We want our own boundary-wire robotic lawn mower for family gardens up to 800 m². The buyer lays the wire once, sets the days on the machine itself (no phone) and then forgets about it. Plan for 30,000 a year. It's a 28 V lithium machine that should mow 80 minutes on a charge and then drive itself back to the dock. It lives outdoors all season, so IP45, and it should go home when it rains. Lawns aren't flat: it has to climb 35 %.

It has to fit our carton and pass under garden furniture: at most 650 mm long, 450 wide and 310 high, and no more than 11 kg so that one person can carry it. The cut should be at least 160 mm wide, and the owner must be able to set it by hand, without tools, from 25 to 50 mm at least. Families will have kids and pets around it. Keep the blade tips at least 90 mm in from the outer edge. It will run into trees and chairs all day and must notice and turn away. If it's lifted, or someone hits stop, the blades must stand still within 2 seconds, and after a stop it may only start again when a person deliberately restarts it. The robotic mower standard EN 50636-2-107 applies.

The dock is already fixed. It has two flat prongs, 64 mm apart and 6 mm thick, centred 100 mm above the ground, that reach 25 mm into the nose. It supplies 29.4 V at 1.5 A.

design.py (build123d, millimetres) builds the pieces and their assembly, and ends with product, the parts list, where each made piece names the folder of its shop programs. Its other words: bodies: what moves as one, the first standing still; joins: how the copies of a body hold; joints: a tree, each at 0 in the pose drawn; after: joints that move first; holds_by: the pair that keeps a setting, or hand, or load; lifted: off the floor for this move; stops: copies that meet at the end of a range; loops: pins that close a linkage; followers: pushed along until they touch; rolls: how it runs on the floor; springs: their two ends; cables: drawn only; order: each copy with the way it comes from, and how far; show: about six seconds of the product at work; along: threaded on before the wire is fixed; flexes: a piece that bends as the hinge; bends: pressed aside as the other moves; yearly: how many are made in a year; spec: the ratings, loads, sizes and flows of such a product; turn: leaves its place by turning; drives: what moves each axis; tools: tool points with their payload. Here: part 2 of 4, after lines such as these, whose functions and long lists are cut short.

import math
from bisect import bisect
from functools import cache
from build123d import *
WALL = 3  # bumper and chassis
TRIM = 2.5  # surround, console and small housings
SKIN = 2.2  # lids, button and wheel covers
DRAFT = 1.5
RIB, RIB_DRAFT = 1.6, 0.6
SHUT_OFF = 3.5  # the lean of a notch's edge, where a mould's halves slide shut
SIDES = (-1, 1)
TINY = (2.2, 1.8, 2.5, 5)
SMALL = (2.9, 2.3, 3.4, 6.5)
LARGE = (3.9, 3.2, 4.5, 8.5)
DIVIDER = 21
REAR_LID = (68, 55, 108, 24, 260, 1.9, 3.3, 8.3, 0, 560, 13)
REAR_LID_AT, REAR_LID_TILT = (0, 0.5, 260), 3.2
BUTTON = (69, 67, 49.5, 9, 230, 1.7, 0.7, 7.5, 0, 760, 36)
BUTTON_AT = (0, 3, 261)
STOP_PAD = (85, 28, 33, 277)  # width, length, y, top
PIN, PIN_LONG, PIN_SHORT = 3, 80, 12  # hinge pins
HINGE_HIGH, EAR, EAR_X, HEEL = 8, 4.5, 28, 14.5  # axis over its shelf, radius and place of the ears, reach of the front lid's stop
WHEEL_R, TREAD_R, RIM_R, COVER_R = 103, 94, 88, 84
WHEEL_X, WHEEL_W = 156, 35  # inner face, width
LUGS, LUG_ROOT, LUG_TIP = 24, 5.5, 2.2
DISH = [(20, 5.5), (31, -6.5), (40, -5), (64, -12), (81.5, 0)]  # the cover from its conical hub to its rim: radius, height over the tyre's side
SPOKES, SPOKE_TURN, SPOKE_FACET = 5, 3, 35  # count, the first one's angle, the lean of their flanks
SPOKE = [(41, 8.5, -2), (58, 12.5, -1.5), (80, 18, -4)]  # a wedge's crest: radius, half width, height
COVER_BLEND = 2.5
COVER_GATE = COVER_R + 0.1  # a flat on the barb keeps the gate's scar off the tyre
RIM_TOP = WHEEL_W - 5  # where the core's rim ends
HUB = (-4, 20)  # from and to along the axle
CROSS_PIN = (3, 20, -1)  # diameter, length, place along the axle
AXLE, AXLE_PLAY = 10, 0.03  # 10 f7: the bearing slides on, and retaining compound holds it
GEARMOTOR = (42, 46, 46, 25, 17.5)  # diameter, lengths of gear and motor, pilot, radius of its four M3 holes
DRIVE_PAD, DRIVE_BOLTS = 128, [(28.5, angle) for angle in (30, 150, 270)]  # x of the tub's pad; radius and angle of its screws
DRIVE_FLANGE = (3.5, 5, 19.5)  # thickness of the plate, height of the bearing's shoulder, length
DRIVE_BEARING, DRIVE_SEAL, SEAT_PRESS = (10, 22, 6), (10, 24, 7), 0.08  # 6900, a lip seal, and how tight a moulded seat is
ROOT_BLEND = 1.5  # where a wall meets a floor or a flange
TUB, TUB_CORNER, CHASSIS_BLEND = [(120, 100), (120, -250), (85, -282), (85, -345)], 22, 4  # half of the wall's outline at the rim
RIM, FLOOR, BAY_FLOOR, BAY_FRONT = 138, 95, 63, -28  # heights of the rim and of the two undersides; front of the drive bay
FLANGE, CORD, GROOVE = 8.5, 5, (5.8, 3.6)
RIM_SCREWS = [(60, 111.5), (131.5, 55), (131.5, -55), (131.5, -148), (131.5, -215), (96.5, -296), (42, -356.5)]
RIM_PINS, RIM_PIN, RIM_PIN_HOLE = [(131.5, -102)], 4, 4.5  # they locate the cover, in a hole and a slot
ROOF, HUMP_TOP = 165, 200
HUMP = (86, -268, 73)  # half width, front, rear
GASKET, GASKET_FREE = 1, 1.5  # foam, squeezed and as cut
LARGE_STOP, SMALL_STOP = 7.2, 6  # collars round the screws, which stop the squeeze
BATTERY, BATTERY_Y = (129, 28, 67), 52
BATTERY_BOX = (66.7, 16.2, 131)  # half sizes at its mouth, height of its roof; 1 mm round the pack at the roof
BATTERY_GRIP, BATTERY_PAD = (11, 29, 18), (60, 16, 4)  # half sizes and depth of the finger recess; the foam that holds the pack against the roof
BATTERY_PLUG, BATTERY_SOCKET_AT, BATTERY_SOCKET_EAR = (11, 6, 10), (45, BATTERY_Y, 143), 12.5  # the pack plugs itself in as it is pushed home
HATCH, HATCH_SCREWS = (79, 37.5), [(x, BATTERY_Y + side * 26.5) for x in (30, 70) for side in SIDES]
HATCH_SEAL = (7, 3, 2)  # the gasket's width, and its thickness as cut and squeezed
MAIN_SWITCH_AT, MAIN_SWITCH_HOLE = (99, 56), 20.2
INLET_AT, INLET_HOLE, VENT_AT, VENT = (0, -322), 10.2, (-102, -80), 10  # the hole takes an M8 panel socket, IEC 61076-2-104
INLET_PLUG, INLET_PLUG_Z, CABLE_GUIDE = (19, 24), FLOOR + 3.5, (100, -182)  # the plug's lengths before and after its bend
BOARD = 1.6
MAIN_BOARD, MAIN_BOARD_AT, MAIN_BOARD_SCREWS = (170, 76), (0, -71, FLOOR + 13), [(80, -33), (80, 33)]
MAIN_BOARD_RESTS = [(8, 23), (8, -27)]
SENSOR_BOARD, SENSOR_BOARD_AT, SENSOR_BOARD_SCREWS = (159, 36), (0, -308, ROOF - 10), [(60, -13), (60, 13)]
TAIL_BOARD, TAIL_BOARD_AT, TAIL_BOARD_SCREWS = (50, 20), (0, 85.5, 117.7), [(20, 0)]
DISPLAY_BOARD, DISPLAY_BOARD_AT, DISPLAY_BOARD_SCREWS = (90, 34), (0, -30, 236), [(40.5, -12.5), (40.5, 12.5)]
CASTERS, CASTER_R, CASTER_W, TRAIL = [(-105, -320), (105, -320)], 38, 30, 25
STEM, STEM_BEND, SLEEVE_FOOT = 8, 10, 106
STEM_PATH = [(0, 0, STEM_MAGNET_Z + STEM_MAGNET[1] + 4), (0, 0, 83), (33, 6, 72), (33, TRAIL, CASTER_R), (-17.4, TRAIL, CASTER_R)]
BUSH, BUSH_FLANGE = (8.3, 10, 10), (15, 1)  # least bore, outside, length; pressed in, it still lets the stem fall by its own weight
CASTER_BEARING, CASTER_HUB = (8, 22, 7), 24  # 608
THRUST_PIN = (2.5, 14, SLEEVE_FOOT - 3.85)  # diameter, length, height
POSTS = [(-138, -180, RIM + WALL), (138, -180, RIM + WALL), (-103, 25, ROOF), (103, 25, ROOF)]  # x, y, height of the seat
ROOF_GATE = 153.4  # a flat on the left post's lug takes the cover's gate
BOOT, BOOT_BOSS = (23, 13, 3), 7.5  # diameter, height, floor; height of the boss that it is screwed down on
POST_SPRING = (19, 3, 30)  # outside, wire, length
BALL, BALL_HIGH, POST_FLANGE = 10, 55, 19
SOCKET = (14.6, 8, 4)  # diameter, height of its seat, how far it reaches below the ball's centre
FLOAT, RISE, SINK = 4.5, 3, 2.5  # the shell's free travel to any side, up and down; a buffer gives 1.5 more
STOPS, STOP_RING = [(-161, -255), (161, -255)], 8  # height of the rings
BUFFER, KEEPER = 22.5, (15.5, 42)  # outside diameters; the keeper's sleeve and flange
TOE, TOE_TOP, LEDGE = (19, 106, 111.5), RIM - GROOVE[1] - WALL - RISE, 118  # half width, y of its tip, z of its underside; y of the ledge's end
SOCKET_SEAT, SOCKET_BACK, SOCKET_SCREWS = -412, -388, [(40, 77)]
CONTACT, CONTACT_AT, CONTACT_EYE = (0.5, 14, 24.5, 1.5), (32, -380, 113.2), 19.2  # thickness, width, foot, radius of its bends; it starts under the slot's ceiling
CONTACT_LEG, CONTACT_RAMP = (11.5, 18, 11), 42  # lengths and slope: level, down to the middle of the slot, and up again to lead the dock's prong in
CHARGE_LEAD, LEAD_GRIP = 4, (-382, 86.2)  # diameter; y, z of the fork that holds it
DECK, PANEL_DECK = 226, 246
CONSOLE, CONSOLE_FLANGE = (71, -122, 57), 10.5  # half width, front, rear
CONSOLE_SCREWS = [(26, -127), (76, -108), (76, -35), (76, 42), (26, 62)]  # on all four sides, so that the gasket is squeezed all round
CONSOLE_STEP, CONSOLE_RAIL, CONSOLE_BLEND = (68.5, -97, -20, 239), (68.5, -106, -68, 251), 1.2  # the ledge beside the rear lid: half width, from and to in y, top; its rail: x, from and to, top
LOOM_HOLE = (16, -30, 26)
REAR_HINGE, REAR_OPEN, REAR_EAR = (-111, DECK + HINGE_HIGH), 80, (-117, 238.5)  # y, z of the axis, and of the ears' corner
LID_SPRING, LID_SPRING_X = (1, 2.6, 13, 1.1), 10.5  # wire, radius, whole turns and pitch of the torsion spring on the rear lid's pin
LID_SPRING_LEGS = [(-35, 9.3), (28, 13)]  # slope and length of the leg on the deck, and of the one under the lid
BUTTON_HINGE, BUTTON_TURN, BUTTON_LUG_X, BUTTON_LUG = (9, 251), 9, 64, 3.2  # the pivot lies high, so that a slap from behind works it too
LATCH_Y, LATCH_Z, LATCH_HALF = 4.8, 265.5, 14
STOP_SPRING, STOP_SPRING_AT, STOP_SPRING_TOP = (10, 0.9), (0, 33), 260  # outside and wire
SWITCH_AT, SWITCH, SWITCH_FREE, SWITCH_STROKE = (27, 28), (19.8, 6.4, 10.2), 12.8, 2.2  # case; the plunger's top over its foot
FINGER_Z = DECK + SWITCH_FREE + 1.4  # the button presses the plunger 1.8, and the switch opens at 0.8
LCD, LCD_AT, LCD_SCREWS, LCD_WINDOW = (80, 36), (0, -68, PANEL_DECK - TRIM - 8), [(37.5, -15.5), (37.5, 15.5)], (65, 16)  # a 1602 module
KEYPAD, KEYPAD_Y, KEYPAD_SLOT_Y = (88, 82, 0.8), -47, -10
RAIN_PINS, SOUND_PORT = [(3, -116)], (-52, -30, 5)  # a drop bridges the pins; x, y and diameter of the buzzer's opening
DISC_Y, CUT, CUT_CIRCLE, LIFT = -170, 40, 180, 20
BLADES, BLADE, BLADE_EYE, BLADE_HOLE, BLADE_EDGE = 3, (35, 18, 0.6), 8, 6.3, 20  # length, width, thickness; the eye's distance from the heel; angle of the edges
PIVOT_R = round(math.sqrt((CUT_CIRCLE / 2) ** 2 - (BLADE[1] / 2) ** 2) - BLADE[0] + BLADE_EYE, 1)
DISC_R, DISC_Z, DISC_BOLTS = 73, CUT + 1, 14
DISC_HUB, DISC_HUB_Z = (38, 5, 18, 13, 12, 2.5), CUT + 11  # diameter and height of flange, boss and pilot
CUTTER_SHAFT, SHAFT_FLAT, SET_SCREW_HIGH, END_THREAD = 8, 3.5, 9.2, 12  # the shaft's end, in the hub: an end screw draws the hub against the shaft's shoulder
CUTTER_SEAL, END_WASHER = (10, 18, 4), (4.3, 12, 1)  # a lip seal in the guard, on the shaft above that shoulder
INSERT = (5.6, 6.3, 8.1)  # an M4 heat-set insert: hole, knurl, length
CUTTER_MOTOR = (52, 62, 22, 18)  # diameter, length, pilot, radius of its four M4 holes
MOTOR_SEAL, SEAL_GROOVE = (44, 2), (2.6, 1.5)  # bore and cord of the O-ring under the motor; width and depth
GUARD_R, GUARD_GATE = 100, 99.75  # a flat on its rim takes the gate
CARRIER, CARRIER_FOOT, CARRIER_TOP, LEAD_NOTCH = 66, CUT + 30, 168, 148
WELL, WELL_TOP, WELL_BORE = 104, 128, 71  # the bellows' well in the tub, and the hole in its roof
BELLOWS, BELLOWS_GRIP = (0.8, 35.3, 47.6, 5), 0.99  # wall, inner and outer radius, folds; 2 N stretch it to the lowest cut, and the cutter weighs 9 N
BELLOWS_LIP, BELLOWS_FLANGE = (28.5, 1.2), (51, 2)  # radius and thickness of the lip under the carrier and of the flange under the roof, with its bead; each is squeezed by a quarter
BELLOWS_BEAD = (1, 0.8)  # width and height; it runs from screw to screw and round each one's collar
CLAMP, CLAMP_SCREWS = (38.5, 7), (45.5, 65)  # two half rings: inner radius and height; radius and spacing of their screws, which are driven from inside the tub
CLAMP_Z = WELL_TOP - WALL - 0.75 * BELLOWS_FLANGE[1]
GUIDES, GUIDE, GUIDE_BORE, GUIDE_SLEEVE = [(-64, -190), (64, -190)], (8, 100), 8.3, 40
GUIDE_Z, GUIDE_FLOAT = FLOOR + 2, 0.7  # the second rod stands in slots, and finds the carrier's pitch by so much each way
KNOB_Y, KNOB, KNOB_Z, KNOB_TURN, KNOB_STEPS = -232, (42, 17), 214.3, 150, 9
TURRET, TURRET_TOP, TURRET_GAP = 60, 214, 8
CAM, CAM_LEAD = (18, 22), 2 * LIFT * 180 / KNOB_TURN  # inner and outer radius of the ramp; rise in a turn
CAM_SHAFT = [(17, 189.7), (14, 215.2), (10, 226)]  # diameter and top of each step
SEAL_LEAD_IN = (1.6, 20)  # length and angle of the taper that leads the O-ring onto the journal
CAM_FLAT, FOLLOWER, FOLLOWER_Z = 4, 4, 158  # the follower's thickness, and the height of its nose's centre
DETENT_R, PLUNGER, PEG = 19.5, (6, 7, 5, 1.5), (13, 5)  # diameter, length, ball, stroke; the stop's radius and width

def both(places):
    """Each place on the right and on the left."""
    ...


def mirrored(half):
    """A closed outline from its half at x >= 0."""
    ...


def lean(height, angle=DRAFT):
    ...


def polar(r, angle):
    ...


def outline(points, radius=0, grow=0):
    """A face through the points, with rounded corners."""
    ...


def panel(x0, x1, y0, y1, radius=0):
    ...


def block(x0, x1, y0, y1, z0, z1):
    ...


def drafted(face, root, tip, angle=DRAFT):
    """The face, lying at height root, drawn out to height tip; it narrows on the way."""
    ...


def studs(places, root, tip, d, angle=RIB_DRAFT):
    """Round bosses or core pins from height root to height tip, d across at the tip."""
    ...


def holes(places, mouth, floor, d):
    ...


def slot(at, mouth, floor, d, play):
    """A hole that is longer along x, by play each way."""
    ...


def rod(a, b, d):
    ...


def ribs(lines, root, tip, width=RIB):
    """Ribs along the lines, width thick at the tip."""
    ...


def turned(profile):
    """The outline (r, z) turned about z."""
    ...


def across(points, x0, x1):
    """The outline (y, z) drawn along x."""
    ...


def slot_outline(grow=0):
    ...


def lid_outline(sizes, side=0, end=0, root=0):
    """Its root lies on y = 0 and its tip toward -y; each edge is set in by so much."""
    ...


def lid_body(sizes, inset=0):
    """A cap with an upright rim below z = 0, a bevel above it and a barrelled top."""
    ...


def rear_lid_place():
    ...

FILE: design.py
def lid_spring_wrap():
    (down, _), (up, _) = LID_SPRING_LEGS
    return 360 * LID_SPRING[2] + 180 + down - up


def lid_spring_legs():
    """Root and tip of each leg, about the hinge's axis, which is x."""
    _, r, _, pitch = LID_SPRING
    (down, _), (up, _) = LID_SPRING_LEGS
    long = lid_spring_wrap() / 360 * pitch
    roots = [Vector(long, *polar(r, down - 90)), Vector(0, *polar(r, up + 90))]
    return [(root, root + Vector(0, *polar(length, slope))) for root, (slope, length) in zip(roots, LID_SPRING_LEGS)]


def make_lid_spring():
    """It throws the rear lid open once the stop button lets go."""
    wire, r, *_ = LID_SPRING
    legs = lid_spring_legs()
    with BuildPart() as spring:
        add(Rot(0, 90, 0) * ring(2 * r - wire - 0.02, 2 * r + wire + 0.02, -wire / 2 - 0.01, legs[0][0].X + wire / 2 + 0.01))
        add([rod(root, tip, wire) for root, tip in legs])
    return spring.part


def button_place():
    return Pos(*BUTTON_AT) * Rot(0, 0, 180)


def stop_pad(inset=0):
    wide, long, y, high = STOP_PAD
    with BuildPart() as pad:
        add(drafted(panel(-wide / 2 + inset, wide / 2 - inset, y - long / 2 + inset, y + long / 2 - inset, 5.5 - inset), 262 - inset, high + 1, 16))
        add(rod((0, 0, high - inset - 260), (0, 70, high - inset - 260), 520), mode=Mode.INTERSECT)
    return pad.part.solid()


def under_button():
    """The rim stands on the deck in front, and meets it behind when the button is pressed."""
    y, z = BUTTON_HINGE
    heel = y + lean(z - DECK, BUTTON_TURN / 2) - 1
    return across([(-10, DECK), (y - 3, DECK), (heel + 60, DECK + lean(59, BUTTON_TURN) + 0.05), (heel + 60, DECK - 20), (-10, DECK - 20)], -90, 90)


def latch_notch():
    return drafted(panel(-LATCH_HALF - 4, LATCH_HALF + 4, -4, 9), DECK - 1, LATCH_Z + 0.2, SHUT_OFF)


def make_stop_button():
    y, z = BUTTON_HINGE
    with BuildPart() as button:
        add([button_place() * lid_body(BUTTON), stop_pad()])
        add([button_place() * lid_body(BUTTON, SKIN), stop_pad(SKIN), under_button(), latch_notch()], mode=Mode.SUBTRACT)
        add(rod((-80, y, z), (80, y, z), PIN + 0.2), mode=Mode.SUBTRACT)  # pivot, spring seat and the finger for the switch
        add(studs([STOP_SPRING_AT], STOP_PAD[3] - 1, STOP_SPRING_TOP - 4, STOP_SPRING[0] - 2.2))
        add(ribs([((-6, STOP_SPRING_AT[1]), (6, STOP_SPRING_AT[1]))], STOP_PAD[3] - 1, STOP_SPRING_TOP))
        add(studs([STOP_SPRING_AT], STOP_SPRING_TOP - 4, STOP_PAD[3] - SKIN, STOP_SPRING[0] - 5.3), mode=Mode.SUBTRACT)
        add(ribs([((SWITCH_AT[0] - 2.5, SWITCH_AT[1] - 3), (SWITCH_AT[0] - 2.5, SWITCH_AT[1] + 6))], STOP_PAD[3] - 2.5, FINGER_Z, 2))
    return button.part


# ---------------------------------------------------------------- drive wheels: z points outward, from the inner face

def make_tyre():
    lip = WHEEL_W - 3
    with BuildPart() as tyre:
        add(turned([(RIM_R, 0), (TREAD_R, 0), (TREAD_R - lean(WHEEL_W, RIB_DRAFT), WHEEL_W), (COVER_R + 0.3, WHEEL_W), (COVER_R + 0.3, lip), (COVER_R + 1.2, lip), (COVER_R + 1.2, RIM_TOP), (RIM_R - lean(RIM_TOP, RIB_DRAFT), RIM_TOP)]))
        lug = drafted(outline([(TREAD_R - 2, -LUG_ROOT / 2 - 0.5), (WHEEL_R, -LUG_TIP / 2 - 0.3), (WHEEL_R, LUG_TIP / 2 + 0.3), (TREAD_R - 2, LUG_ROOT / 2 + 0.5)]), 0, WHEEL_W, RIB_DRAFT)
        add([Rot(0, 0, 360 * k / LUGS) * lug for k in range(LUGS)])
        add(tread_keys(), mode=Mode.SUBTRACT)
    return tyre.part


def tread_keys():
    """Ribs on the rim that key the tread."""
    return ribs([(polar(RIM_R - 1.5, 720 * k / LUGS), polar(RIM_R + 2, 720 * k / LUGS)) for k in range(LUGS // 2)], 0, RIM_TOP - 4, 3)


def spoke(inset=0):
    """A wedge along x, with a bowed crest, leaning flanks and a facet toward the hub."""
    (root, narrow, _), _, (tip, wide, _) = SPOKE
    crest, foot = [(r, WHEEL_W + high - inset) for r, _, high in SPOKE], WHEEL_W + DISH[3][1] - 4
    grow = lean(crest[0][1] - foot, SPOKE_FACET) - inset * 0.52
    with BuildPart() as wedge:
        with BuildSketch(Plane.XZ):
            with BuildLine():
                ThreePointArc(*crest)
                Polyline(crest[-1], (tip, foot), (root - 2 * (crest[0][1] - foot), foot), crest[0])
            make_face()
        revolve(axis=Axis.Z)
        flare = (wide - narrow) / (tip - root)
        add(drafted(outline([(r, side * (narrow + grow + flare * (r - root))) for r, side in ((10, -1), (tip + 20, -1), (tip + 20, 1), (10, 1))]), foot, WHEEL_W, SPOKE_FACET), mode=Mode.INTERSECT)
        if not inset:
            fillet([e for e in wedge.edges() if min(v.Z for v in e.vertices()) > foot + 1 and e.center().X < tip - 5 or e.center().X < root and max(v.Z for v in e.vertices()) > foot + 1], 1)
    return wedge.part.solid()


def cover_body(inset=0):
    """All that lies behind the wheel cover's face."""
    with BuildPart() as body:
        with BuildSketch(Plane.XZ) as section:
            Polygon((-10, 0), (COVER_R + 10, 0), (COVER_R + 10, WHEEL_W), *[(r, WHEEL_W + high) for r, high in DISH[::-1]], (-10, WHEEL_W + DISH[0][1]), align=None)
            fillet([v for v in section.vertices() if 0 < v.X < DISH[-2][0] + 1], COVER_BLEND)
            if inset:
                offset(amount=-inset, kind=Kind.INTERSECTION)
            split(bisect_by=Plane.YZ)
        revolve(axis=Axis.Z)
        wedge = spoke(inset)
        add([Rot(0, 0, 360 * k / SPOKES) * wedge for k in range(SPOKES)])
    return body.part.solid()


def make_wheel_cover():
    barb = WHEEL_W - 3.1
    with BuildPart() as cover:
        add(cover_body())
        add(turned([(0, 10), (COVER_R, 10), (COVER_R, WHEEL_W - 1), (COVER_R - 1, WHEEL_W), (COVER_R - 1, 50), (0, 50)]), mode=Mode.INTERSECT)
        add(cover_body(SKIN), mode=Mode.SUBTRACT)
        add(turned([(COVER_R - 1.8, RIM_TOP), (COVER_R + 0.3, RIM_TOP), (COVER_R + 0.9, barb - 1), (COVER_R + 0.9, barb), (COVER_R, barb), (COVER_R, WHEEL_W - 1.5), (COVER_R - 2, WHEEL_W - 1.5)]))  # snaps behind the tyre's lip
        split(bisect_by=Plane.YZ.offset(COVER_GATE), keep=Keep.BOTTOM)
    return cover.part


def make_wheel():
    """The core under tyre and cover."""
    pin, long, at = CROSS_PIN
    with BuildPart() as wheel:
        add(turned([(0, 0), (RIM_R, 0), (RIM_R - lean(RIM_TOP, RIB_DRAFT), RIM_TOP), (RIM_R - WALL + lean(RIM_TOP, RIB_DRAFT), RIM_TOP), (RIM_R - WALL, WALL), (0, WALL)]))
        add([*tread_keys(), *studs([(0, 0)], 0, HUB[1], AXLE + 6.5), *studs([(0, 0)], 0, HUB[0], AXLE + 6.5)])
        add(drafted(panel(-long / 2 - 3.3, long / 2 + 3.3, -4.6, 4.6, 3), 0, HUB[0]))
        angles = [360 * (k + 0.5) / (2 * SPOKES) for k in range(2 * SPOKES)]
        add(ribs([(polar(7, a), polar(RIM_R - 1.5, a)) for a in angles], 1, 13, 2))
        add(ribs([(polar(COVER_R - 1.5, a), polar(RIM_R - 1.5, a)) for a in angles], 13, RIM_TOP))
        add([*holes([(0, 0)], HUB[0], HUB[1], AXLE + 0.15), rod((-long / 2 - 0.3, 0, at), (long / 2 + 0.3, 0, at), pin + 0.06)], mode=Mode.SUBTRACT)
        add(block(-long / 2 - 0.3, long / 2 + 0.3, -pin / 2 - 0.03, pin / 2 + 0.03, HUB[0], at), mode=Mode.SUBTRACT)
        add(studs([(0, 0)], HUB[0], HUB[0] + 0.8, AXLE, 45), mode=Mode.SUBTRACT)
    return wheel.part


def drive_bolts():
    return [polar(*bolt) for bolt in DRIVE_BOLTS]


def drive_outline(ring, lobe):
    with BuildSketch() as sketch:
        Circle(ring / 2)
        with Locations(*drive_bolts()):
            Circle(lobe / 2)
        fillet([v for v in sketch.vertices() if abs(Vector(v).length - ring / 2) < 0.01 and abs(v.Y) > 0.01], 3)
    return sketch.face()


def make_drive_flange():
    plate, shoulder, long = DRIVE_FLANGE
    with BuildPart() as flange:
        add([drafted(drive_outline(53, 12), 0, plate), *studs([(0, 0)], 1, long, DRIVE_SEAL[1] + 4.6), *studs(drive_bolts(), 0, -GASKET, LARGE_STOP)])
        add([Rot(0, 0, 45 + 90 * k) * (ribs([((13, 0), (25, 0))], 1, long - 3, 2)[0] - across([(-5, 0), (5, 0), (5, 40), (-5, 40)], 0, 40).moved(Pos(25.5, 0, plate) * Rot(0, -42, 0))) for k in range(4)])
        add([*holes([(0, 0)], 0, 2.1, GEARMOTOR[3] + 0.1), *holes([(0, 0)], 0, long, DRIVE_BEARING[1] - 3), *holes([(0, 0)], long, shoulder, DRIVE_BEARING[1] - SEAT_PRESS)], mode=Mode.SUBTRACT)
        add(studs([(0, 0)], shoulder + DRIVE_BEARING[2] + 0.5, shoulder + DRIVE_BEARING[2] - 0.3, DRIVE_BEARING[1] - SEAT_PRESS, 30), mode=Mode.SUBTRACT)
        add([*studs([(0, 0)], long, shoulder + DRIVE_BEARING[2] + 0.5, DRIVE_SEAL[1] - 0.2), *studs([(0, 0)], long, long - 0.7, DRIVE_SEAL[1] - 0.3, 45)], mode=Mode.SUBTRACT)
        add([*holes(drive_bolts(), -GASKET, plate, LARGE[2]), *holes(gear_holes(), 0, plate, 3.4)], mode=Mode.SUBTRACT)
    return flange.part


def gear_holes():
    return [polar(GEARMOTOR[4], 90 * k) for k in range(4)]


def gasket(outer, inner, places, d, thick=GASKET_FREE):
    with BuildPart() as sheet:
        extrude(outer, amount=thick, dir=(0, 0, 1))
        add([drafted(inner, 0, thick, 0), *holes(places, 0, thick, d)], mode=Mode.SUBTRACT)
    return sheet.part


def make_drive_gasket():
    return gasket(drive_outline(51, 12), Face(Wire.make_circle(GEARMOTOR[0] / 2 + 0.75)), drive_bolts(), LARGE_STOP + 0.2)


def axle_place(side, x):
    """Origin on the drive axle at x, with z pointing outward and y up."""
    return Plane((side * x, 0, WHEEL_R), x_dir=(0, side, 0), z_dir=(side, 0, 0)).location


# ---------------------------------------------------------------- the sealed chassis

@cache
def tub_outline(grow=0):
    face = outline(mirrored(TUB), TUB_CORNER)
    return Face(face.outer_wire().offset_2d(grow)) if grow else face


def battery_outline(grow=0):
    x, y, _ = BATTERY_BOX
    return panel(-x - grow, x + grow, BATTERY_Y - y - grow, BATTERY_Y + y + grow, 2 + grow)


def grip_outline(grow=0):
    x, y, _ = BATTERY_GRIP
    return panel(-x - grow, x + grow, BATTERY_Y - y - grow, BATTERY_Y + y + grow, 5 + grow)


@cache
def tub_body(inset=0):
    """The tub as a solid, with the hollows that reach into it from below."""
    with BuildPart() as body:
        add(drafted(tub_outline(lean(inset) - inset), RIM + inset, BAY_FLOOR + inset))
        add(across([(-400, 0), (-400, FLOOR + inset), (BAY_FRONT + inset, FLOOR + inset), (BAY_FRONT + inset + lean(FLOOR + inset), 0)], -200, 200), mode=Mode.SUBTRACT)
        fillet([e for e in body.edges() if e.center().Z < FLOOR + inset + 0.01 and abs((e % 0.5).Z) < 0.01 and abs(e.center().Y - BAY_FRONT) > 10], CHASSIS_BLEND - inset)
        add(studs([(0, DISC_Y)], FLOOR - 1, WELL_TOP - WALL + inset, WELL + 2 * inset, DRAFT), mode=Mode.SUBTRACT)
        add(studs([(0, KNOB_Y)], FLOOR - 1, WELL_TOP - WALL + inset, 28 + 2 * inset, DRAFT), mode=Mode.SUBTRACT)
        add(drafted(battery_outline(inset + lean(1, 1)), BAY_FLOOR - 1, BATTERY_BOX[2] + inset, 1), mode=Mode.SUBTRACT)
        add(drafted(grip_outline(inset + lean(1, 1)), BAY_FLOOR - 1, BAY_FLOOR + BATTERY_GRIP[2] + inset, 1), mode=Mode.SUBTRACT)
        if inset:
            fillet([e for face in body.faces().filter_by(Plane.XY) if face.normal_at().Z < 0 for wire in face.inner_wires() for e in wire.edges() if e.center().Z < FLOOR + inset + 1], ROOT_BLEND)
        else:
            fillet([e for face in body.faces().filter_by(Plane.XY).sort_by(Axis.Z)[-3:-1] for e in face.edges()], 0.9)  # the roofs of the wells and of the battery's pocket
    return body.part.solid()


def drive_bores(side):
    place = axle_place(side, DRIVE_PAD)
    return [place * s for s in [*studs([(0, 0)], 0, -14, GEARMOTOR[0] + 1.2), *holes(drive_bolts(), 0, -9.6, LARGE[1])]]


def board_screws(at, screws):
    return [(at[0] + x, at[1] + y) for x, y in both(screws)]


def battery_socket_screws():
    return board_screws(BATTERY_SOCKET_AT, [(BATTERY_SOCKET_EAR, 0)])


def clamp_holes():
    """In the half ring at +x."""
    return [polar(CLAMP_SCREWS[0], k * CLAMP_SCREWS[1]) for k in (-1, 0, 1)]


def clamp_screws():
    return [(x, DISC_Y + y) for x, y in both(clamp_holes())]


def stop_lug(side):
    """The ring in which one of the shell's pegs floats, on its outrigger."""
    x, y = STOPS[side > 0]
    bore = BUFFER + 2 * FLOAT
    with BuildPart() as lug:
        add(drafted(outline([(x, y + 17), (side * 118, y + 30), (side * 108, y - 11), (x, y - 17)]), RIM, RIM - WALL))
        add([*studs([(x, y)], RIM, RIM - STOP_RING, bore + 2 * TRIM), *ribs([((x - side * 4, y + 16), (side * 118.5, y + 27)), ((x - side * 4, y - 15), (side * 115, y + 2))], RIM - 1, RIM - STOP_RING, 2.2)])
        add(studs([(x, y)], RIM - STOP_RING, RIM, bore), mode=Mode.SUBTRACT)
    return lug.part


def ledge():
    """What the handle's toe meets, above it and at each side."""
    rear, cheek = TUB[0][1], TOE[0] + FLOAT + 1 + WALL / 2
    with BuildPart() as stop:
        add(drafted(panel(-cheek - 4, cheek + 4, rear, LEDGE + 0.5, 3), RIM, RIM - WALL))
        add(ribs([((x, rear), (x, LEDGE)) for x in (-12, 0, 12)], RIM - 1, TOE_TOP + RISE, 2.2))
        add(ribs([((side * cheek, rear - 2), (side * cheek, LEDGE - 0.5)) for side in SIDES], RIM - 1, TOE[2], WALL))
    return stop.part

def make_tub():
    inner, guide_foot = FLOOR + WALL, CARRIER_TOP - GUIDE_SLEEVE - LIFT - 0.2
    with BuildPart() as tub:
        add([tub_body(), drafted(tub_outline(FLANGE), RIM, RIM - GROOVE[1] - WALL)])
        fillet(tub.faces().filter_by(Plane.XY).sort_by(Axis.Z)[-2].inner_wires()[0].edges(), ROOT_BLEND)
        add(studs(both(RIM_SCREWS), RIM, RIM - 14, LARGE[3]))
        add([stop_lug(-1), stop_lug(1), ledge(), *studs(both(RIM_PINS), RIM, RIM - WALL, 11), *studs(both(RIM_PINS), RIM, RIM + WALL, RIM_PIN - 0.1, DRAFT)])
        for side in SIDES:  # pads of the drives, and outriggers of the casters
            add([axle_place(side, DRIVE_PAD) * s for s in [*studs([(0, 0)], -11, 0, GEARMOTOR[0] + 7.5), *studs(drive_bolts(), -11, 0, LARGE[3])]])
            x, y = CASTERS[side > 0]
            wall = side * (TUB[2][0] - 2)
            roots = [(wall, y), (wall, -297), (side * 106, -260)]
            add(drafted(outline([(x + side * 10, y - 10), (wall - side * 10, y - 10), (wall - side * 10, -280), (x + side * 10, -245)], 9), RIM, RIM - WALL))
            add([*studs([(x, y)], RIM, SLEEVE_FOOT, BUSH[1] + 5.5), *ribs([((x, y), root) for root in roots], RIM - 1, SLEEVE_FOOT + 2, 2.2)])
        add(tub_body(WALL), mode=Mode.SUBTRACT)
        add(drafted(tub_outline(GROOVE[0]), RIM, RIM - GROOVE[1]) - drafted(tub_outline(lean(GROOVE[1] + 1)), RIM - GROOVE[1] - 1, RIM), mode=Mode.SUBTRACT)
        add([*studs(clamp_screws(), WELL_TOP - 1, CLAMP_Z, SMALL_STOP), *studs([(0, KNOB_Y)], WELL_TOP - 1, WELL_TOP + 10, CAM_SHAFT[0][0] - 6)])
        add([*studs(GUIDES, inner - 1, guide_foot, GUIDE[0] + 6), *studs(both(HATCH_SCREWS), BAY_FLOOR + 1, BAY_FLOOR + 13, LARGE[3])])
        add(studs(board_screws(MAIN_BOARD_AT, MAIN_BOARD_SCREWS), inner - 1, MAIN_BOARD_AT[2], SMALL[3]))
        add(studs(board_screws(MAIN_BOARD_AT, MAIN_BOARD_RESTS), inner - 1, MAIN_BOARD_AT[2], WALL))
        add(ribs([((-98, -268), (98, -268)), *[line for s in SIDES for line in (((s * 29, -124), (s * 117.5, -124)), ((s * 30, -268), (s * 30, -342.5)))]], inner - 1, inner + 9))
        posts = board_screws(TAIL_BOARD_AT, TAIL_BOARD_SCREWS)
        add([*studs(posts, BAY_FLOOR + 1, TAIL_BOARD_AT[2], SMALL[3] - 0.5), *ribs([((x, y), (x, TUB[0][1] - 2.6)) for x, y in posts], BAY_FLOOR + 2, TAIL_BOARD_AT[2] - 4)])
        add(holes(posts, TAIL_BOARD_AT[2], TAIL_BOARD_AT[2] - 12, SMALL[1]), mode=Mode.SUBTRACT)
        x, y = CABLE_GUIDE
        add(ribs([((s * a, y), (s * b, y)) for s in SIDES for a, b in ((x - 9, x - 2.4), (x + 2.4, 117.5))], inner - 1, inner + 20))
        add(studs(battery_socket_screws(), BATTERY_BOX[2] + 1, BATTERY_SOCKET_AT[2], SMALL[3]))
        add(holes(battery_socket_screws(), BATTERY_SOCKET_AT[2], BATTERY_BOX[2] + WALL, SMALL[1]), mode=Mode.SUBTRACT)
        add(ribs([((x, BAY_FRONT + 2.5), (x, BATTERY_Y - 17)) for x in (-18, 18)], BAY_FLOOR + 1, BAY_FLOOR + 14))
        add([*studs([(0, DISC_Y)], WELL_TOP, WELL_TOP - WALL, WELL_BORE), *holes(clamp_screws(), WELL_TOP, CLAMP_Z, SMALL[2]), *studs([(0, KNOB_Y)], WELL_TOP - WALL, WELL_TOP + 7.5, 6)], mode=Mode.SUBTRACT)
        add([*holes(GUIDES[:1], guide_foot, GUIDE_Z, GUIDE[0] - SEAT_PRESS), slot(GUIDES[1], guide_foot, GUIDE_Z, GUIDE[0] + 0.1, GUIDE_FLOAT)], mode=Mode.SUBTRACT)
        add([*holes(both(RIM_SCREWS), RIM, RIM - 11.5, LARGE[1]), *holes(both(HATCH_SCREWS), BAY_FLOOR, BAY_FLOOR + 10.5, LARGE[1])], mode=Mode.SUBTRACT)
        add(holes(board_screws(MAIN_BOARD_AT, MAIN_BOARD_SCREWS), MAIN_BOARD_AT[2], inner, SMALL[1]), mode=Mode.SUBTRACT)
        add([*holes(CASTERS, RIM, RIM - BUSH[2], BUSH[1] - SEAT_PRESS), *holes(CASTERS, SLEEVE_FOOT, SLEEVE_FOOT + BUSH[2], BUSH[1] - SEAT_PRESS), *studs(CASTERS, RIM, SLEEVE_FOOT, BUSH[1] - 1.2)], mode=Mode.SUBTRACT)
        add([*drive_bores(-1), *drive_bores(1), *holes([BATTERY_SOCKET_AT], BATTERY_BOX[2], BATTERY_BOX[2] + WALL, 14)], mode=Mode.SUBTRACT)
        add([*holes([MAIN_SWITCH_AT], BAY_FLOOR, BAY_FLOOR + WALL, MAIN_SWITCH_HOLE), *holes([INLET_AT], FLOOR, inner, INLET_HOLE)], mode=Mode.SUBTRACT)
    return tub.part


@cache
def roof_body(inset=0):
    half, front, rear = HUMP
    with BuildPart() as body:
        add(drafted(tub_outline(lean(inset, 3) - inset), RIM - inset, ROOF - inset, 3))
        add(drafted(panel(inset - half, half - inset, front + inset, rear - inset, 20 - inset), ROOF - inset - 1, HUMP_TOP - inset))
        fillet([e for face in body.faces().filter_by(Plane.XY).sort_by(Axis.Z)[1:] for e in face.outer_wire().edges()], CHASSIS_BLEND - inset)
        add(studs([(0, KNOB_Y)], HUMP_TOP - inset - 1, TURRET_TOP - inset, TURRET - 2 * inset, DRAFT))
        if not inset:
            fillet([e for face in body.faces().filter_by(Plane.XY) for wire in face.inner_wires() for e in wire.edges()], ROOT_BLEND)
    return body.part.solid()


def detent_at():
    return 0, KNOB_Y - DETENT_R


def peg_ends():
    """The knob's rib meets one of them at each end of its turn."""
    x, y = polar(PEG[0], KNOB_TURN - 90 + math.degrees(math.asin((PEG[1] / 2 + WALL / 2 + 0.08) / PEG[0])))
    return both([(x, KNOB_Y + y)])


def knob_angles():
    return [KNOB_TURN * (2 * k / (KNOB_STEPS - 1) - 1) for k in range(KNOB_STEPS)]


def make_chassis_cover():
    under, guide_top, guide_end = HUMP_TOP - WALL, CARRIER_TOP + LIFT + 0.2, GUIDE_Z + GUIDE[1] + 0.4
    with BuildPart() as cover:
        add([roof_body(), drafted(tub_outline(FLANGE), RIM, RIM + WALL), *studs(both(RIM_SCREWS + RIM_PINS), RIM, RIM + WALL, 11, DRAFT), *studs(POSTS[:2], RIM, RIM + WALL, BOOT[0] + 9, DRAFT)])
        for x, y, z in POSTS:
            add(studs([(x, y)], z - 1, z + BOOT_BOSS, SMALL[3]))
            add(holes([(x, y)], z + BOOT_BOSS, z + 0.5, SMALL[1]), mode=Mode.SUBTRACT)
        add(roof_body(WALL), mode=Mode.SUBTRACT)
        add([*studs([(0, KNOB_Y)], TURRET_TOP - 1, CAM_SHAFT[0][1] + 0.3, CAM_SHAFT[1][0] + 6), *studs([detent_at()], TURRET_TOP - 1, TURRET_TOP - PLUNGER[1] - 2, PLUNGER[0] + 4.5)])
        add([*studs(peg_ends(), TURRET_TOP - 1, TURRET_TOP + 6, PEG[1]), *ribs([peg_ends()], TURRET_TOP - 1, TURRET_TOP + 6, PEG[1] - 1.5), *studs(GUIDES, under + 1, guide_top, GUIDE[0] + 6)])
        add([*studs(both(CONSOLE_SCREWS), under + 1, HUMP_TOP - 12, SMALL[3]), *studs(board_screws(SENSOR_BOARD_AT, SENSOR_BOARD_SCREWS), ROOF - 1, SENSOR_BOARD_AT[2], SMALL[3])])
        add(studs(both(CONSOLE_SCREWS), HUMP_TOP, HUMP_TOP + GASKET, SMALL_STOP))
        add(ribs([((-83.5, y), (83.5, y)) for y in (CONSOLE_SCREWS[0][1], -72, 12)], under + 1, under - 9))
        add([*studs([(0, KNOB_Y)], CAM_SHAFT[0][1], TURRET_TOP, CAM_SHAFT[1][0] + 0.3), *holes([(0, KNOB_Y)], TURRET_TOP, TURRET_TOP - 2.5, CAM_SHAFT[1][0] + 3.2)], mode=Mode.SUBTRACT)
        add([*holes([detent_at()], TURRET_TOP, TURRET_TOP - PLUNGER[1], PLUNGER[0] - 0.05), *holes(GUIDES[:1], guide_top, guide_end, GUIDE[0] + 0.1)], mode=Mode.SUBTRACT)
        hole, oblong = both(RIM_PINS)
        add([slot(GUIDES[1], guide_top, guide_end, GUIDE[0] + 0.1, GUIDE_FLOAT), *holes([hole], RIM, RIM + WALL, RIM_PIN_HOLE), slot(oblong, RIM, RIM + WALL, RIM_PIN_HOLE, GUIDE_FLOAT)], mode=Mode.SUBTRACT)
        add([*holes(both(RIM_SCREWS), RIM, RIM + WALL, LARGE[2]), *holes(both(CONSOLE_SCREWS), HUMP_TOP + GASKET, HUMP_TOP - 10, SMALL[1])], mode=Mode.SUBTRACT)
        add(holes(board_screws(SENSOR_BOARD_AT, SENSOR_BOARD_SCREWS), SENSOR_BOARD_AT[2], ROOF - 1.4, SMALL[1]), mode=Mode.SUBTRACT)
        add([*holes([LOOM_HOLE], under, HUMP_TOP, LOOM_HOLE[2]), *holes([VENT_AT], ROOF - WALL, ROOF, VENT)], mode=Mode.SUBTRACT)
        add([Pos(0, KNOB_Y, 0) * Rot(0, 0, a) * block(-0.6, 0.6, -28.5, -24.5 + 1.5 * (k % 2 == 0), TURRET_TOP - 0.5, TURRET_TOP) for k, a in enumerate(knob_angles())], mode=Mode.SUBTRACT)  # a tick for each 5 mm
        split(bisect_by=Plane.YZ.offset(ROOF_GATE), keep=Keep.BOTTOM)
    return cover.part


def hatch_outline():
    return panel(-HATCH[0], HATCH[0], -HATCH[1], HATCH[1], 7)


def hatch_holes():
    return [(x, y - BATTERY_Y) for x, y in both(HATCH_SCREWS)]


def make_battery_hatch():
    with BuildPart() as hatch:
        add([drafted(hatch_outline(), 0, -WALL), *studs(hatch_holes(), 0, HATCH_SEAL[2], LARGE_STOP)])
        add(ribs([*[((-75, y), (75, y)) for y in (-18, 18)], *[((x, -34), (x, 34)) for x in (-50, -14, 14, 50)]], -1, -WALL - 4))
        add(holes(hatch_holes(), HATCH_SEAL[2], -WALL, LARGE[2]), mode=Mode.SUBTRACT)
    return hatch.part


def make_hatch_gasket():
    """A narrow band round the pocket and its finger recess, with an eye on each screw's collar."""
    wide, thick, _ = HATCH_SEAL
    with BuildSketch() as band:
        add([Pos(0, -BATTERY_Y) * face for face in (battery_outline(wide), grip_outline(wide))])
        with Locations(*hatch_holes()):
            Circle(LARGE_STOP / 2 + 3.8)
    return gasket(band.face(), Pos(0, -BATTERY_Y) * (battery_outline() + grip_outline()).face(), hatch_holes(), LARGE_STOP + 0.2, thick)


def console_outline(grow=0):
    half, front, rear = CONSOLE
    return panel(-half - grow, half + grow, front - grow, rear + grow, 9 + grow)


@cache
def console_body(inset=0):
    """The deck."""
    (half, front, rear, high), deck = CONSOLE_STEP, DECK - inset
    tiers = [drafted(console_outline(-inset), HUMP_TOP + GASKET - inset, deck), drafted(panel(inset - half, half - inset, front + inset, rear - inset, 5 - inset), deck - 1, high - inset),
             drafted(Pos(0, REAR_LID_AT[1]) * lid_outline(REAR_LID, 3.2 + inset, 13 + inset, 3.2 + inset), deck - 1, PANEL_DECK - inset)]
    with BuildPart() as body:
        add([tier.fillet(CONSOLE_BLEND, tier.edges().group_by(Axis.Z)[-1]) for tier in tiers] if inset else tiers)
    return body.part.solid()


def console_pin_holes(side):
    return [rod((side * 26, *REAR_HINGE), (side * 38, *REAR_HINGE), PIN - 0.04), rod((side * (BUTTON_LUG_X - 4), *BUTTON_HINGE), (side * (BUTTON_LUG_X + 4), *BUTTON_HINGE), PIN - 0.04)]


def make_console():
    foot, under = HUMP_TOP + GASKET, PANEL_DECK - TRIM
    x, y = SWITCH_AT
    with BuildPart() as console:
        add([console_body(), drafted(console_outline(CONSOLE_FLANGE), foot, foot + WALL)])
        fillet(console.faces().filter_by(Plane.XY).sort_by(Axis.Z)[1].inner_wires()[0].edges(), CONSOLE_BLEND)
        rests = ribs([((side * 61, -14), (side * 67, -14)) for side in SIDES], DECK - 1, PANEL_DECK + 3)
        add([rest - rear_lid_place() * block(-80, 80, -110, 0, -REAR_LID[-1], 10) for rest in rests])
        at, front, rear, high = CONSOLE_RAIL
        add(ribs([((side * at, front), (side * at, rear)) for side in SIDES], DECK - 1, high, 2))
        opened = (rear_lid_place() * lid_body(REAR_LID)).rotate(Axis((0, *REAR_HINGE), (1, 0, 0)), REAR_OPEN)  # it leans on two ribs
        add([rest - opened for rest in ribs([((side * 14, -129), (side * 14, -119)) for side in SIDES], foot + 1, DECK + 17, 2)])
        add(console_body(TRIM), mode=Mode.SUBTRACT)
        for at, (hinge_y, hinge_z), r in ((EAR_X + 4, REAR_HINGE, EAR), (BUTTON_LUG_X, BUTTON_HINGE, BUTTON_LUG)):
            add(ribs([((side * at, hinge_y - r), (side * at, hinge_y + r)) for side in SIDES], DECK - 1, hinge_z + r, 3.8))
        rests = ribs([((side * 45, BUTTON_AT[1]), (side * 45, BUTTON_AT[1] + 12)) for side in SIDES], DECK - 1, DECK + 9, 2)  # the button's front wall springs back against them
        add([rest & (button_place() * lid_body(BUTTON, SKIN)) for rest in rests])
        add([*console_pin_holes(-1), *console_pin_holes(1)], mode=Mode.SUBTRACT)
        add([drafted(panel(x - 11.7, x + 11.7, y - 5, y + 5, 1), DECK - 1, DECK + 6, RIB_DRAFT), *studs([STOP_SPRING_AT], DECK - 1, DECK + 5, STOP_SPRING[0] - 2.2)])
        add([block(x - SWITCH[0] / 2 - 0.1, x + SWITCH[0] / 2 + 0.1, y - SWITCH[1] / 2 - 0.1, y + SWITCH[1] / 2 + 0.1, DECK, DECK + 6), block(x - 9, x + 9, y - 2, y + 2, DECK - TRIM, DECK)], mode=Mode.SUBTRACT)
        add(holes([STOP_SPRING_AT], DECK + 5, DECK, STOP_SPRING[0] - 5.5), mode=Mode.SUBTRACT)
        for at, screws, size in ((LCD_AT, LCD_SCREWS, TINY), (DISPLAY_BOARD_AT, DISPLAY_BOARD_SCREWS, SMALL)):
            add(studs(board_screws(at, screws), under + 1, at[2], size[3]))
            add(holes(board_screws(at, screws), at[2], PANEL_DECK - 1.4, size[1]), mode=Mode.SUBTRACT)
        add(studs(both(RAIN_PINS), DECK - 1, DECK - 6, PIN + 4))
        x, y = RAIN_PINS[0]  # a dish keeps the drops at the pins
        add(drafted(panel(-x - 5.5, x + 5.5, y - 4.5, y + 4.5, 3), DECK - 1, DECK + 1.5) - drafted(panel(-x - 4, x + 4, y - 3, y + 3, 1.5), DECK + 2, DECK))
        add(holes([SOUND_PORT], PANEL_DECK, under, SOUND_PORT[2]), mode=Mode.SUBTRACT)
        add([*holes(both(RAIN_PINS), DECK, DECK - 6, PIN + 0.1), *holes(both(CONSOLE_SCREWS), foot, foot + WALL, SMALL[2])], mode=Mode.SUBTRACT)
        add([drafted(window_outline(LCD_AT[1]), PANEL_DECK, under), drafted(panel(-8, 8, KEYPAD_SLOT_Y - 1.2, KEYPAD_SLOT_Y + 1.2, 1), PANEL_DECK, under)], mode=Mode.SUBTRACT)
    return console.part


def window_outline(y):
    return panel(-LCD_WINDOW[0] / 2, LCD_WINDOW[0] / 2, y - LCD_WINDOW[1] / 2, y + LCD_WINDOW[1] / 2, 1.5)


def make_console_gasket():
    return gasket(console_outline(CONSOLE_FLANGE), console_outline(-TRIM), both(CONSOLE_SCREWS), SMALL_STOP + 0.2)


def board(size, screws):
    with BuildPart() as sheet:
        with BuildSketch():
            RectangleRounded(*size, 2)
            with Locations(*both(screws)):
                Circle(1.6, mode=Mode.SUBTRACT)
        extrude(amount=BOARD)
    return sheet.part


def make_main_board():
    return board(MAIN_BOARD, MAIN_BOARD_SCREWS)


def make_sensor_board():
    return board(SENSOR_BOARD, SENSOR_BOARD_SCREWS)


def make_tail_board():
    return board(TAIL_BOARD, TAIL_BOARD_SCREWS)


def make_display_board():
    return board(DISPLAY_BOARD, DISPLAY_BOARD_SCREWS)


# ---------------------------------------------------------------- charging socket: drawn over x, z with its height toward the nose

def contact_line():
    """The middle of the contact's strip as (x, z), from its heel to its tip."""
    t, _, foot, _ = CONTACT
    points = [Vector(foot, t / 2), Vector(t / 2, t / 2)]
    for length, slope in zip(CONTACT_LEG, (0, CONTACT_RAMP, -CONTACT_RAMP)):
        points.append(points[-1] + Vector(polar(length, slope - 90)))
    return [(p.X, p.Y) for p in points]


def make_charge_socket():
    mouth, back, (x, y, z) = -SOCKET_SEAT, -SOCKET_BACK, CONTACT_AT
    eyes, (grip_y, grip_z) = both([(x, z - CONTACT_EYE)]), LEAD_GRIP
    with BuildPart() as socket:
        add(drafted(slot_outline(TRIM - 1), mouth, back, 1))
        add([drafted(panel(a - 4.5, a + 4.5, b - 4.5, b + 8.5, 2), mouth, mouth - TRIM) for a, b in both(SOCKET_SCREWS)])
        add(drafted(slot_outline(-1), mouth, back + TRIM, 1), mode=Mode.SUBTRACT)
        add([drafted(panel(-DIVIDER / 2 - 0.5, DIVIDER / 2 + 0.5, 86.2, 114.8), back + 1, 420.5, 1), drafted(panel(-DIVIDER / 2 - 0.5, DIVIDER / 2 + 0.5, 85.2, 115.8), back + 1, mouth, 1), *studs(eyes, back + 1, -y, SMALL[3])])
        add(drafted(panel(-DIVIDER / 2 + 1.8, DIVIDER / 2 - 1.8, 88.6, 112.4, 1), back, 420.5 - TRIM, 1), mode=Mode.SUBTRACT)
        add(ribs([((at, grip_z - 1.7), (at, grip_z + 1.7)) for at, in both([(CHARGE_LEAD / 2 + 0.85,)])], back + 1, -grip_y - 3, 2))
        add([block(side * x - CONTACT[1] / 2 - 0.3, side * x + CONTACT[1] / 2 + 0.3, z - contact_line()[3][0] - 1, z + 0.35, back, back + TRIM) for side in SIDES], mode=Mode.SUBTRACT)
        add([*holes(both(SOCKET_SCREWS), mouth, mouth - TRIM, SMALL[2]), *holes(eyes, -y, back + 1.2, SMALL[1])], mode=Mode.SUBTRACT)
    return socket.part


def make_charge_contact():
    """Its foot lies on z = 0, and its leg hangs down from x = 0."""
    t, wide, _, radius = CONTACT
    with BuildPart() as contact:
        with BuildLine(Plane.XZ) as path:
            FilletPolyline(*contact_line(), radius=radius + t / 2)
        with BuildSketch(Plane(path.wire() @ 0, x_dir=(0, 1, 0), z_dir=path.wire() % 0)):
            Rectangle(wide, t)
        sweep(path=path.wire())
        add(holes([(CONTACT_EYE, 0)], 0, t, SMALL[2]), mode=Mode.SUBTRACT)
    return contact.part


# ---------------------------------------------------------------- shell posts

def make_post_boot():
    d, high, floor = BOOT
    outside, wire, _ = POST_SPRING
    bore, top = SMALL[3] / 2 - 0.2, BOOT_BOSS + 0.6  # it grips its boss, and the screw's flange swells its spigot into the coils
    with BuildPart() as boot:
        add(turned([(bore, 0), (d / 2 - 0.5, 0), (d / 2, 0.5), (d / 2, 4.5), (d / 2 - 0.8, high), (outside / 2 + 0.1, high), (outside / 2 - 0.45, high - 1), (outside / 2 - 0.45, floor),
                    (outside / 2 - wire + 0.4, floor), (outside / 2 - wire + 0.4, top - 1), (outside / 2 - wire - 0.4, top), (bore, top)]))
    return boot.part


def coil(outside, wire, length):
    with BuildPart() as spring:
        with BuildSketch():
            Circle(outside / 2)
            Circle(outside / 2 - wire, mode=Mode.SUBTRACT)
        extrude(amount=length)
    return spring.part


def make_post_spring():
    return coil(*POST_SPRING)


def make_stop_spring():
    return coil(*STOP_SPRING, STOP_SPRING_TOP - DECK)


def post_high():
    """From the spring's top to the ball's centre."""
    return BALL_HIGH - BOOT[2] - POST_SPRING[2]


def make_post():
    spigot, high = POST_SPRING[0] / 2 - POST_SPRING[1] + 0.15, post_high()
    with BuildPart() as post:
        add(turned([(0, -8), (spigot - 0.7, -8), (spigot, -7), (spigot, 0), (POST_FLANGE / 2, 0), (POST_FLANGE / 2, 2.5), (5.8, 2.5), (3.3, high - 7), (3.3, high), (0, high)]))
        with Locations((0, 0, high)):
            Sphere(BALL / 2)
        add(turned([(0, -8), (4.1, -8), (3.7, 1), (1.7, high - 8), (1.6, high + 1.5), (0, high + 1.5)]), mode=Mode.SUBTRACT)
    return post.part


def make_ball_socket():
    d, high, below = SOCKET
    with BuildPart() as socket:
        add(turned([(0, -below), (d / 2 - 0.05, -below), (d / 2 - 0.05, high - below - 1), (d / 2 - 0.5, high - below), (d / 2 - 1.5, high - below), (3, BALL / 2 + 2), (0, BALL / 2 + 2)]))
        Sphere(BALL / 2 + 0.05, mode=Mode.SUBTRACT)
        add(turned([(0, -below), (BALL / 2 + 0.6, -below), (BALL / 2 - 0.5, 1.6 - below), (BALL / 2 - 0.5, 0), (0, 0)]), mode=Mode.SUBTRACT)
    return socket.part


# ---------------------------------------------------------------- casters

def make_caster_stem():
    with BuildPart() as stem:
        with BuildLine() as path:
            FilletPolyline(*STEM_PATH, radius=STEM_BEND)
        with BuildSketch(Plane.XY.offset(STEM_PATH[0][2])):
            Circle(STEM / 2)
        sweep(path=path.wire())
        add(rod(thrust_pin_way() * -STEM + Vector(0, 0, THRUST_PIN[2]), thrust_pin_way() * STEM + Vector(0, 0, THRUST_PIN[2]), THRUST_PIN[0]), mode=Mode.SUBTRACT)
    return stem.part


def thrust_pin_way():
    """The pin lies in the plane of the stem's first bend."""
    return Vector(*STEM_PATH[2][:2]).normalized()


def make_caster_bush():
    """Its flange lies on z = 0. Only its bore has draft: the outside is a press fit, and shrinks away from the mould."""
    (bore, outside, long), (flange, thick) = BUSH, BUSH_FLANGE
    tip = thick - long
    with BuildPart() as bush:
        add(turned([(0, thick), (flange / 2, thick), (flange / 2, 0), (outside / 2, 0), (outside / 2, tip + 1), (outside / 2 - 0.3, tip), (0, tip)]))
        add(studs([(0, 0)], thick, tip, bore), mode=Mode.SUBTRACT)
    return bush.part


def make_caster_wheel():
    _, seat, deep = CASTER_BEARING
    r, w, hub = CASTER_R, CASTER_W / 2, CASTER_HUB / 2
    with BuildPart() as wheel:
        with BuildSketch(Plane.XZ) as section:
            with BuildLine():
                ThreePointArc((r - 1.8, w), (r, 0), (r - 1.8, -w))
                for s in SIDES:
                    Polyline((r - 1.8, s * w), (r - 3.9, s * w), (r - 4.1, s * 1.7), (seat / 2 + 3.2, s * 1.7), (seat / 2 + 3, s * hub), (seat / 2 + 0.5, s * hub), (seat / 2 - 0.1, s * (hub - 0.5)),
                             (seat / 2 - 0.1, s * (hub - deep)), (seat / 2 - 1.4, s * (hub - deep)), (seat / 2 - 1.5, 0))
            make_face()
        revolve(axis=Axis.Z)
        for s in SIDES:
            add(ribs([(polar(seat / 2 + 2, 60 * k), polar(r - 3.5, 60 * k)) for k in range(6)], 0, s * 9, 2))
    return wheel.part


# ---------------------------------------------------------------- cutter and its height

def cutter_holes():
    return [polar(CUTTER_MOTOR[3], 45 + 90 * k) for k in range(4)]


def carrier_body(inset=0):
    return studs([(0, 0)], CARRIER_TOP + inset, CARRIER_FOOT + inset, CARRIER - 2 * inset)[0]


def lead_notch():
    return drafted(panel(-6, 6, CARRIER / 2 - 8, CARRIER / 2 + 6), CARRIER_TOP, LEAD_NOTCH, SHUT_OFF)


def make_carrier():
    guides, nose = [(x, y - DISC_Y) for x, y in GUIDES], KNOB_Y - DISC_Y + CAM[0] - 2
    with BuildPart() as carrier:
        add([carrier_body(), *studs(guides, CARRIER_TOP, CARRIER_TOP - GUIDE_SLEEVE, GUIDE[0] + 5.5)])
        for x, y in guides:
            roots = [(x * 0.52, 6), (x * 0.26, -27)]
            add([drafted(outline([(x, y + 3), (x, y - 3), roots[1], roots[0]]), CARRIER_TOP, CARRIER_TOP - WALL), *ribs([((x, y), root) for root in roots], CARRIER_TOP, CARRIER_TOP - 17, 2.2)])
        add([*ribs([((0, -CARRIER / 2 + 1), (0, nose))], CARRIER_TOP, FOLLOWER_Z, FOLLOWER), rod((0, -CARRIER / 2 + 1, FOLLOWER_Z), (0, nose + 0.1, FOLLOWER_Z), FOLLOWER)])
        x, y = guides[1]
        add(block(x, x + GUIDE[0], y - 3.5, y + 3.5, CARRIER_TOP - WALL, CARRIER_TOP))  # a tab takes the gate
        add([carrier_body(WALL), lead_notch()], mode=Mode.SUBTRACT)
        add([*holes(guides, CARRIER_TOP, CARRIER_TOP - GUIDE_SLEEVE, GUIDE_BORE), *studs(guides, CARRIER_TOP - GUIDE_SLEEVE, CARRIER_TOP - GUIDE_SLEEVE + 0.8, GUIDE[0], 45)], mode=Mode.SUBTRACT)
        add([*holes([(0, 0)], CARRIER_FOOT, CARRIER_FOOT + WALL, CUTTER_MOTOR[2] + 0.15), *holes(cutter_holes(), CARRIER_FOOT, CARRIER_FOOT + WALL, 4.5)], mode=Mode.SUBTRACT)
        (wide, deep), r, seat = SEAL_GROOVE, sum(MOTOR_SEAL) / 2, CARRIER_FOOT + WALL
        add(turned([(r - wide / 2, seat), (r + wide / 2, seat), (r + wide / 2, seat - deep), (r - wide / 2, seat - deep)]), mode=Mode.SUBTRACT)
    return carrier.part


def bellows_line():
    """Its inside as (r, z), from the neck that grips the carrier to the one that passes the clamp."""
    _, inner, outer, folds = BELLOWS
    low, neck, top = CARRIER / 2 * BELLOWS_GRIP, 3, CLAMP_Z - CLAMP[1] - 0.5 - CARRIER_FOOT
    high = CLAMP_Z + BELLOWS_FLANGE[1] - BELLOWS_BEAD[1] - CARRIER_FOOT
    return [(low, 0), (low, neck - 1), (inner, neck), *[(outer if k % 2 else inner, neck + k * (top - neck) / (2 * folds)) for k in range(1, 2 * folds + 1)], (inner, high)]


def bellows_flank():
    """Its wall, measured across the axis."""
    (a, low), (b, high) = bellows_line()[3:5]
    return BELLOWS[0] * math.hypot(b - a, high - low) / (high - low)


def make_bellows():
    inside, (lip, thick), (wide, proud) = bellows_line(), BELLOWS_LIP, BELLOWS_BEAD
    rim, flange, eye = BELLOWS_FLANGE[0], BELLOWS_FLANGE[1] - proud, SMALL_STOP + 0.2
    outside, high = [(r + bellows_flank(), z) for r, z in inside[-2:0:-1]], inside[-1][1]
    with BuildPart() as bellows:
        add(turned([*inside, (rim, high), (rim, high - flange), (outside[0][0], high - flange), *outside, (outside[-1][0], -thick), (lip, -thick), (lip, 0)]))
        with BuildSketch(Plane.XY.offset(high)):
            Circle(CLAMP_SCREWS[0] + wide / 2)
            Circle(CLAMP_SCREWS[0] - wide / 2, mode=Mode.SUBTRACT)
            with Locations(*both(clamp_holes())):
                Circle(eye / 2 + wide)
        extrude(amount=proud)
        add(holes(both(clamp_holes()), high + proud, high - flange, eye), mode=Mode.SUBTRACT)
    return bellows.part


def make_bellows_clamp():
    """A half ring; the face that presses the flange lies on z = 0."""
    inner, high = CLAMP
    with BuildPart() as clamp:
        add(turned([(inner, 0), (BELLOWS_FLANGE[0], 0), (BELLOWS_FLANGE[0] - 0.1, -high + 1.5), (BELLOWS_FLANGE[0] - 1.9, -high + 1.5), (BELLOWS_FLANGE[0] - 2, -TRIM), (inner + 0.1, -TRIM)]))
        add(drafted(panel(0.1, WELL, -WELL, WELL), 0, -high), mode=Mode.INTERSECT)
        add(studs(clamp_holes(), -1, -high, SMALL[3] + 1))
        add(holes(clamp_holes(), 0, 1.4 - high, SMALL[1]), mode=Mode.SUBTRACT)
    return clamp.part


def guard_body(inset=0):
    z = -inset
    return turned([(0, z), (50, z), (GUARD_R - 9 - inset * 0.4, z - 8), (GUARD_R - 1 - inset, z * 0.4 - 15), (GUARD_R - inset, CUT + 4 - CARRIER_FOOT - inset), (0, CUT + 4 - CARRIER_FOOT - inset)])


def make_guard():
    with BuildPart() as guard:
        add(guard_body())
        add(guard_body(WALL), mode=Mode.SUBTRACT)
        bore, outside, wide = CUTTER_SEAL
        add(studs([(0, 0)], -1, -wide - 3.2, DISC_HUB[2] + 5.5))  # it holds the seal, and with the hub's boss it makes a labyrinth before that
        add([*studs([(0, 0)], -wide - 3.2, -wide - 1.5, DISC_HUB[2] + 1.5), *holes([(0, 0)], 0, -wide - 1.5, bore + 3), *holes(cutter_holes(), 0, -WALL, 4.5)], mode=Mode.SUBTRACT)
        add([*holes([(0, 0)], 0, -wide, outside - 0.2), *studs([(0, 0)], 0, -0.5, outside - 0.2, 45)], mode=Mode.SUBTRACT)
        lip, seat = BELLOWS_LIP[0] - 0.5, -0.75 * BELLOWS_LIP[1]
        add(turned([(lip, 0), (lip + 8, 0), (lip + 8, seat), (lip, seat)]), mode=Mode.SUBTRACT)
        add(drafted(panel(64, GUARD_R - 4.5, -3.2, 3.2, 3), 0, -20, RIB_DRAFT), mode=Mode.SUBTRACT)  # the driver's way to the hub's set screw
        split(bisect_by=Plane.XZ.offset(-GUARD_GATE), keep=Keep.TOP)
    return guard.part


def pivots():
    return [polar(PIVOT_R, 360 * k / BLADES) for k in range(BLADES)]


def disc_bolts():
    return [polar(DISC_BOLTS, 60 + 120 * k) for k in range(3)]


def make_disc():
    seat = DISC_HUB_Z - DISC_Z
    with BuildPart() as disc:
        add(turned([(DISC_HUB[4] / 2 + 0.05, seat), (25, seat), (43, WALL), (DISC_R - 2.6, WALL), (DISC_R - 2.4, 6), (DISC_R - 0.2, 6), (DISC_R, 0), (42.4, 0), (24.4, seat - WALL), (DISC_HUB[4] / 2 + 0.05, seat - WALL)]))
        add([*studs(pivots(), 1, 9, 2 * INSERT[1]), *ribs([(polar(36, 360 * k / BLADES), at) for k, at in enumerate(pivots())], WALL - 0.2, 6.5)])
        add([*holes(pivots(), 0, 9, INSERT[0]), *holes(disc_bolts(), seat - WALL, seat, 4.5)], mode=Mode.SUBTRACT)
    return disc.part

def make_disc_hub():
    flange, thick, boss, high, pilot, deep = DISC_HUB
    with BuildPart() as hub:
        add(turned([(CUTTER_SHAFT / 2, -deep), (pilot / 2 - 0.4, -deep), (pilot / 2, 0.4 - deep), (pilot / 2, 0), (flange / 2, 0), (flange / 2, thick - 0.4), (flange / 2 - 0.4, thick), (boss / 2, thick),
                    (boss / 2, high - 0.4), (boss / 2 - 0.4, high), (CUTTER_SHAFT / 2 + 0.3, high), (CUTTER_SHAFT / 2, high - 0.3)]))
        add([*holes(disc_bolts(), 0, thick, 4), rod((0, 0, SET_SCREW_HIGH), (boss, 0, SET_SCREW_HIGH), 4)], mode=Mode.SUBTRACT)
    return hub.part


def make_blade():
    long, wide, t = BLADE
    land = t / math.tan(math.radians(BLADE_EDGE))
    with BuildPart() as blade:
        add(across([(-wide / 2, 0), (wide / 2, 0), (wide / 2 - land, t), (land - wide / 2, t)], -BLADE_EYE, long - BLADE_EYE))
        add(holes([(0, 0)], 0, t, BLADE_HOLE), mode=Mode.SUBTRACT)
    return blade.part


def cam_tip(grow=0):
    """The shaft's end, with the flat that drives it."""
    (_, foot), (d, top) = CAM_SHAFT[1:]
    grow += lean(top - foot, RIB_DRAFT)
    return drafted((Face(Wire.make_circle(d / 2 + grow)) - panel(CAM_FLAT + grow, d, -d, d)).face(), foot, top, RIB_DRAFT)


def make_height_cam():
    """A single-turn helical ramp on the knob's shaft; the carrier rides on it at +y."""
    inner, outer = CAM
    sweep_angle, slope = 2 * KNOB_TURN + 26, CAM_LEAD / (2 * math.pi * (inner + 0.3))
    start = FOLLOWER_Z - FOLLOWER / 2 * math.hypot(1, slope) - CAM_LEAD * sweep_angle / 720
    with BuildPart() as ramp:
        with BuildSketch(Plane.XZ):
            Polygon((inner - 1, start), (outer + 1, start), (outer + 1, start - CAM_LEAD - 8), (inner - 1, start - CAM_LEAD - 8), align=None)
        sweep(path=Edge.make_helix(CAM_LEAD, CAM_LEAD * sweep_angle / 360, outer, (0, 0, start)), is_frenet=True)
        add(turned([(inner, WELL_TOP + 1), (outer - 0.2, WELL_TOP + 1), (outer - 0.75, WELL_TOP + 54), (inner + 0.55, WELL_TOP + 54)]), mode=Mode.INTERSECT)
        add(Rot(0, 0, sweep_angle) * across([(0, WELL_TOP), (1, WELL_TOP), (1, WELL_TOP + 54), (-lean(54, 1), WELL_TOP + 54)], inner - 2, outer + 2), mode=Mode.SUBTRACT)
    with BuildPart() as cam:
        add([Rot(0, 0, 90 - sweep_angle / 2) * ramp.part, *studs([(0, 0)], WELL_TOP, WELL_TOP + WALL, 2 * outer + 0.8, DRAFT)])
        ((low, a), (journal, b), (_, c)), (long, angle) = CAM_SHAFT, SEAL_LEAD_IN
        add([*studs([(0, 0)], WELL_TOP + 1, a, low), *studs([(0, 0)], a, b - long, journal), *studs([(0, 0)], b - long, b, journal - 2 * lean(long, angle), angle), cam_tip()])
        add([*studs([(0, 0)], c, c - 9.5, SMALL[1] - 0.1), *studs([(0, 0)], WELL_TOP, a - 3, low - 6.7), *studs([(0, 0)], a - 3, b - 2, journal - 6.5)], mode=Mode.SUBTRACT)
        split(bisect_by=Plane.XZ.offset(outer), keep=Keep.BOTTOM)  # a flat on the flange takes the gate
    return cam.part
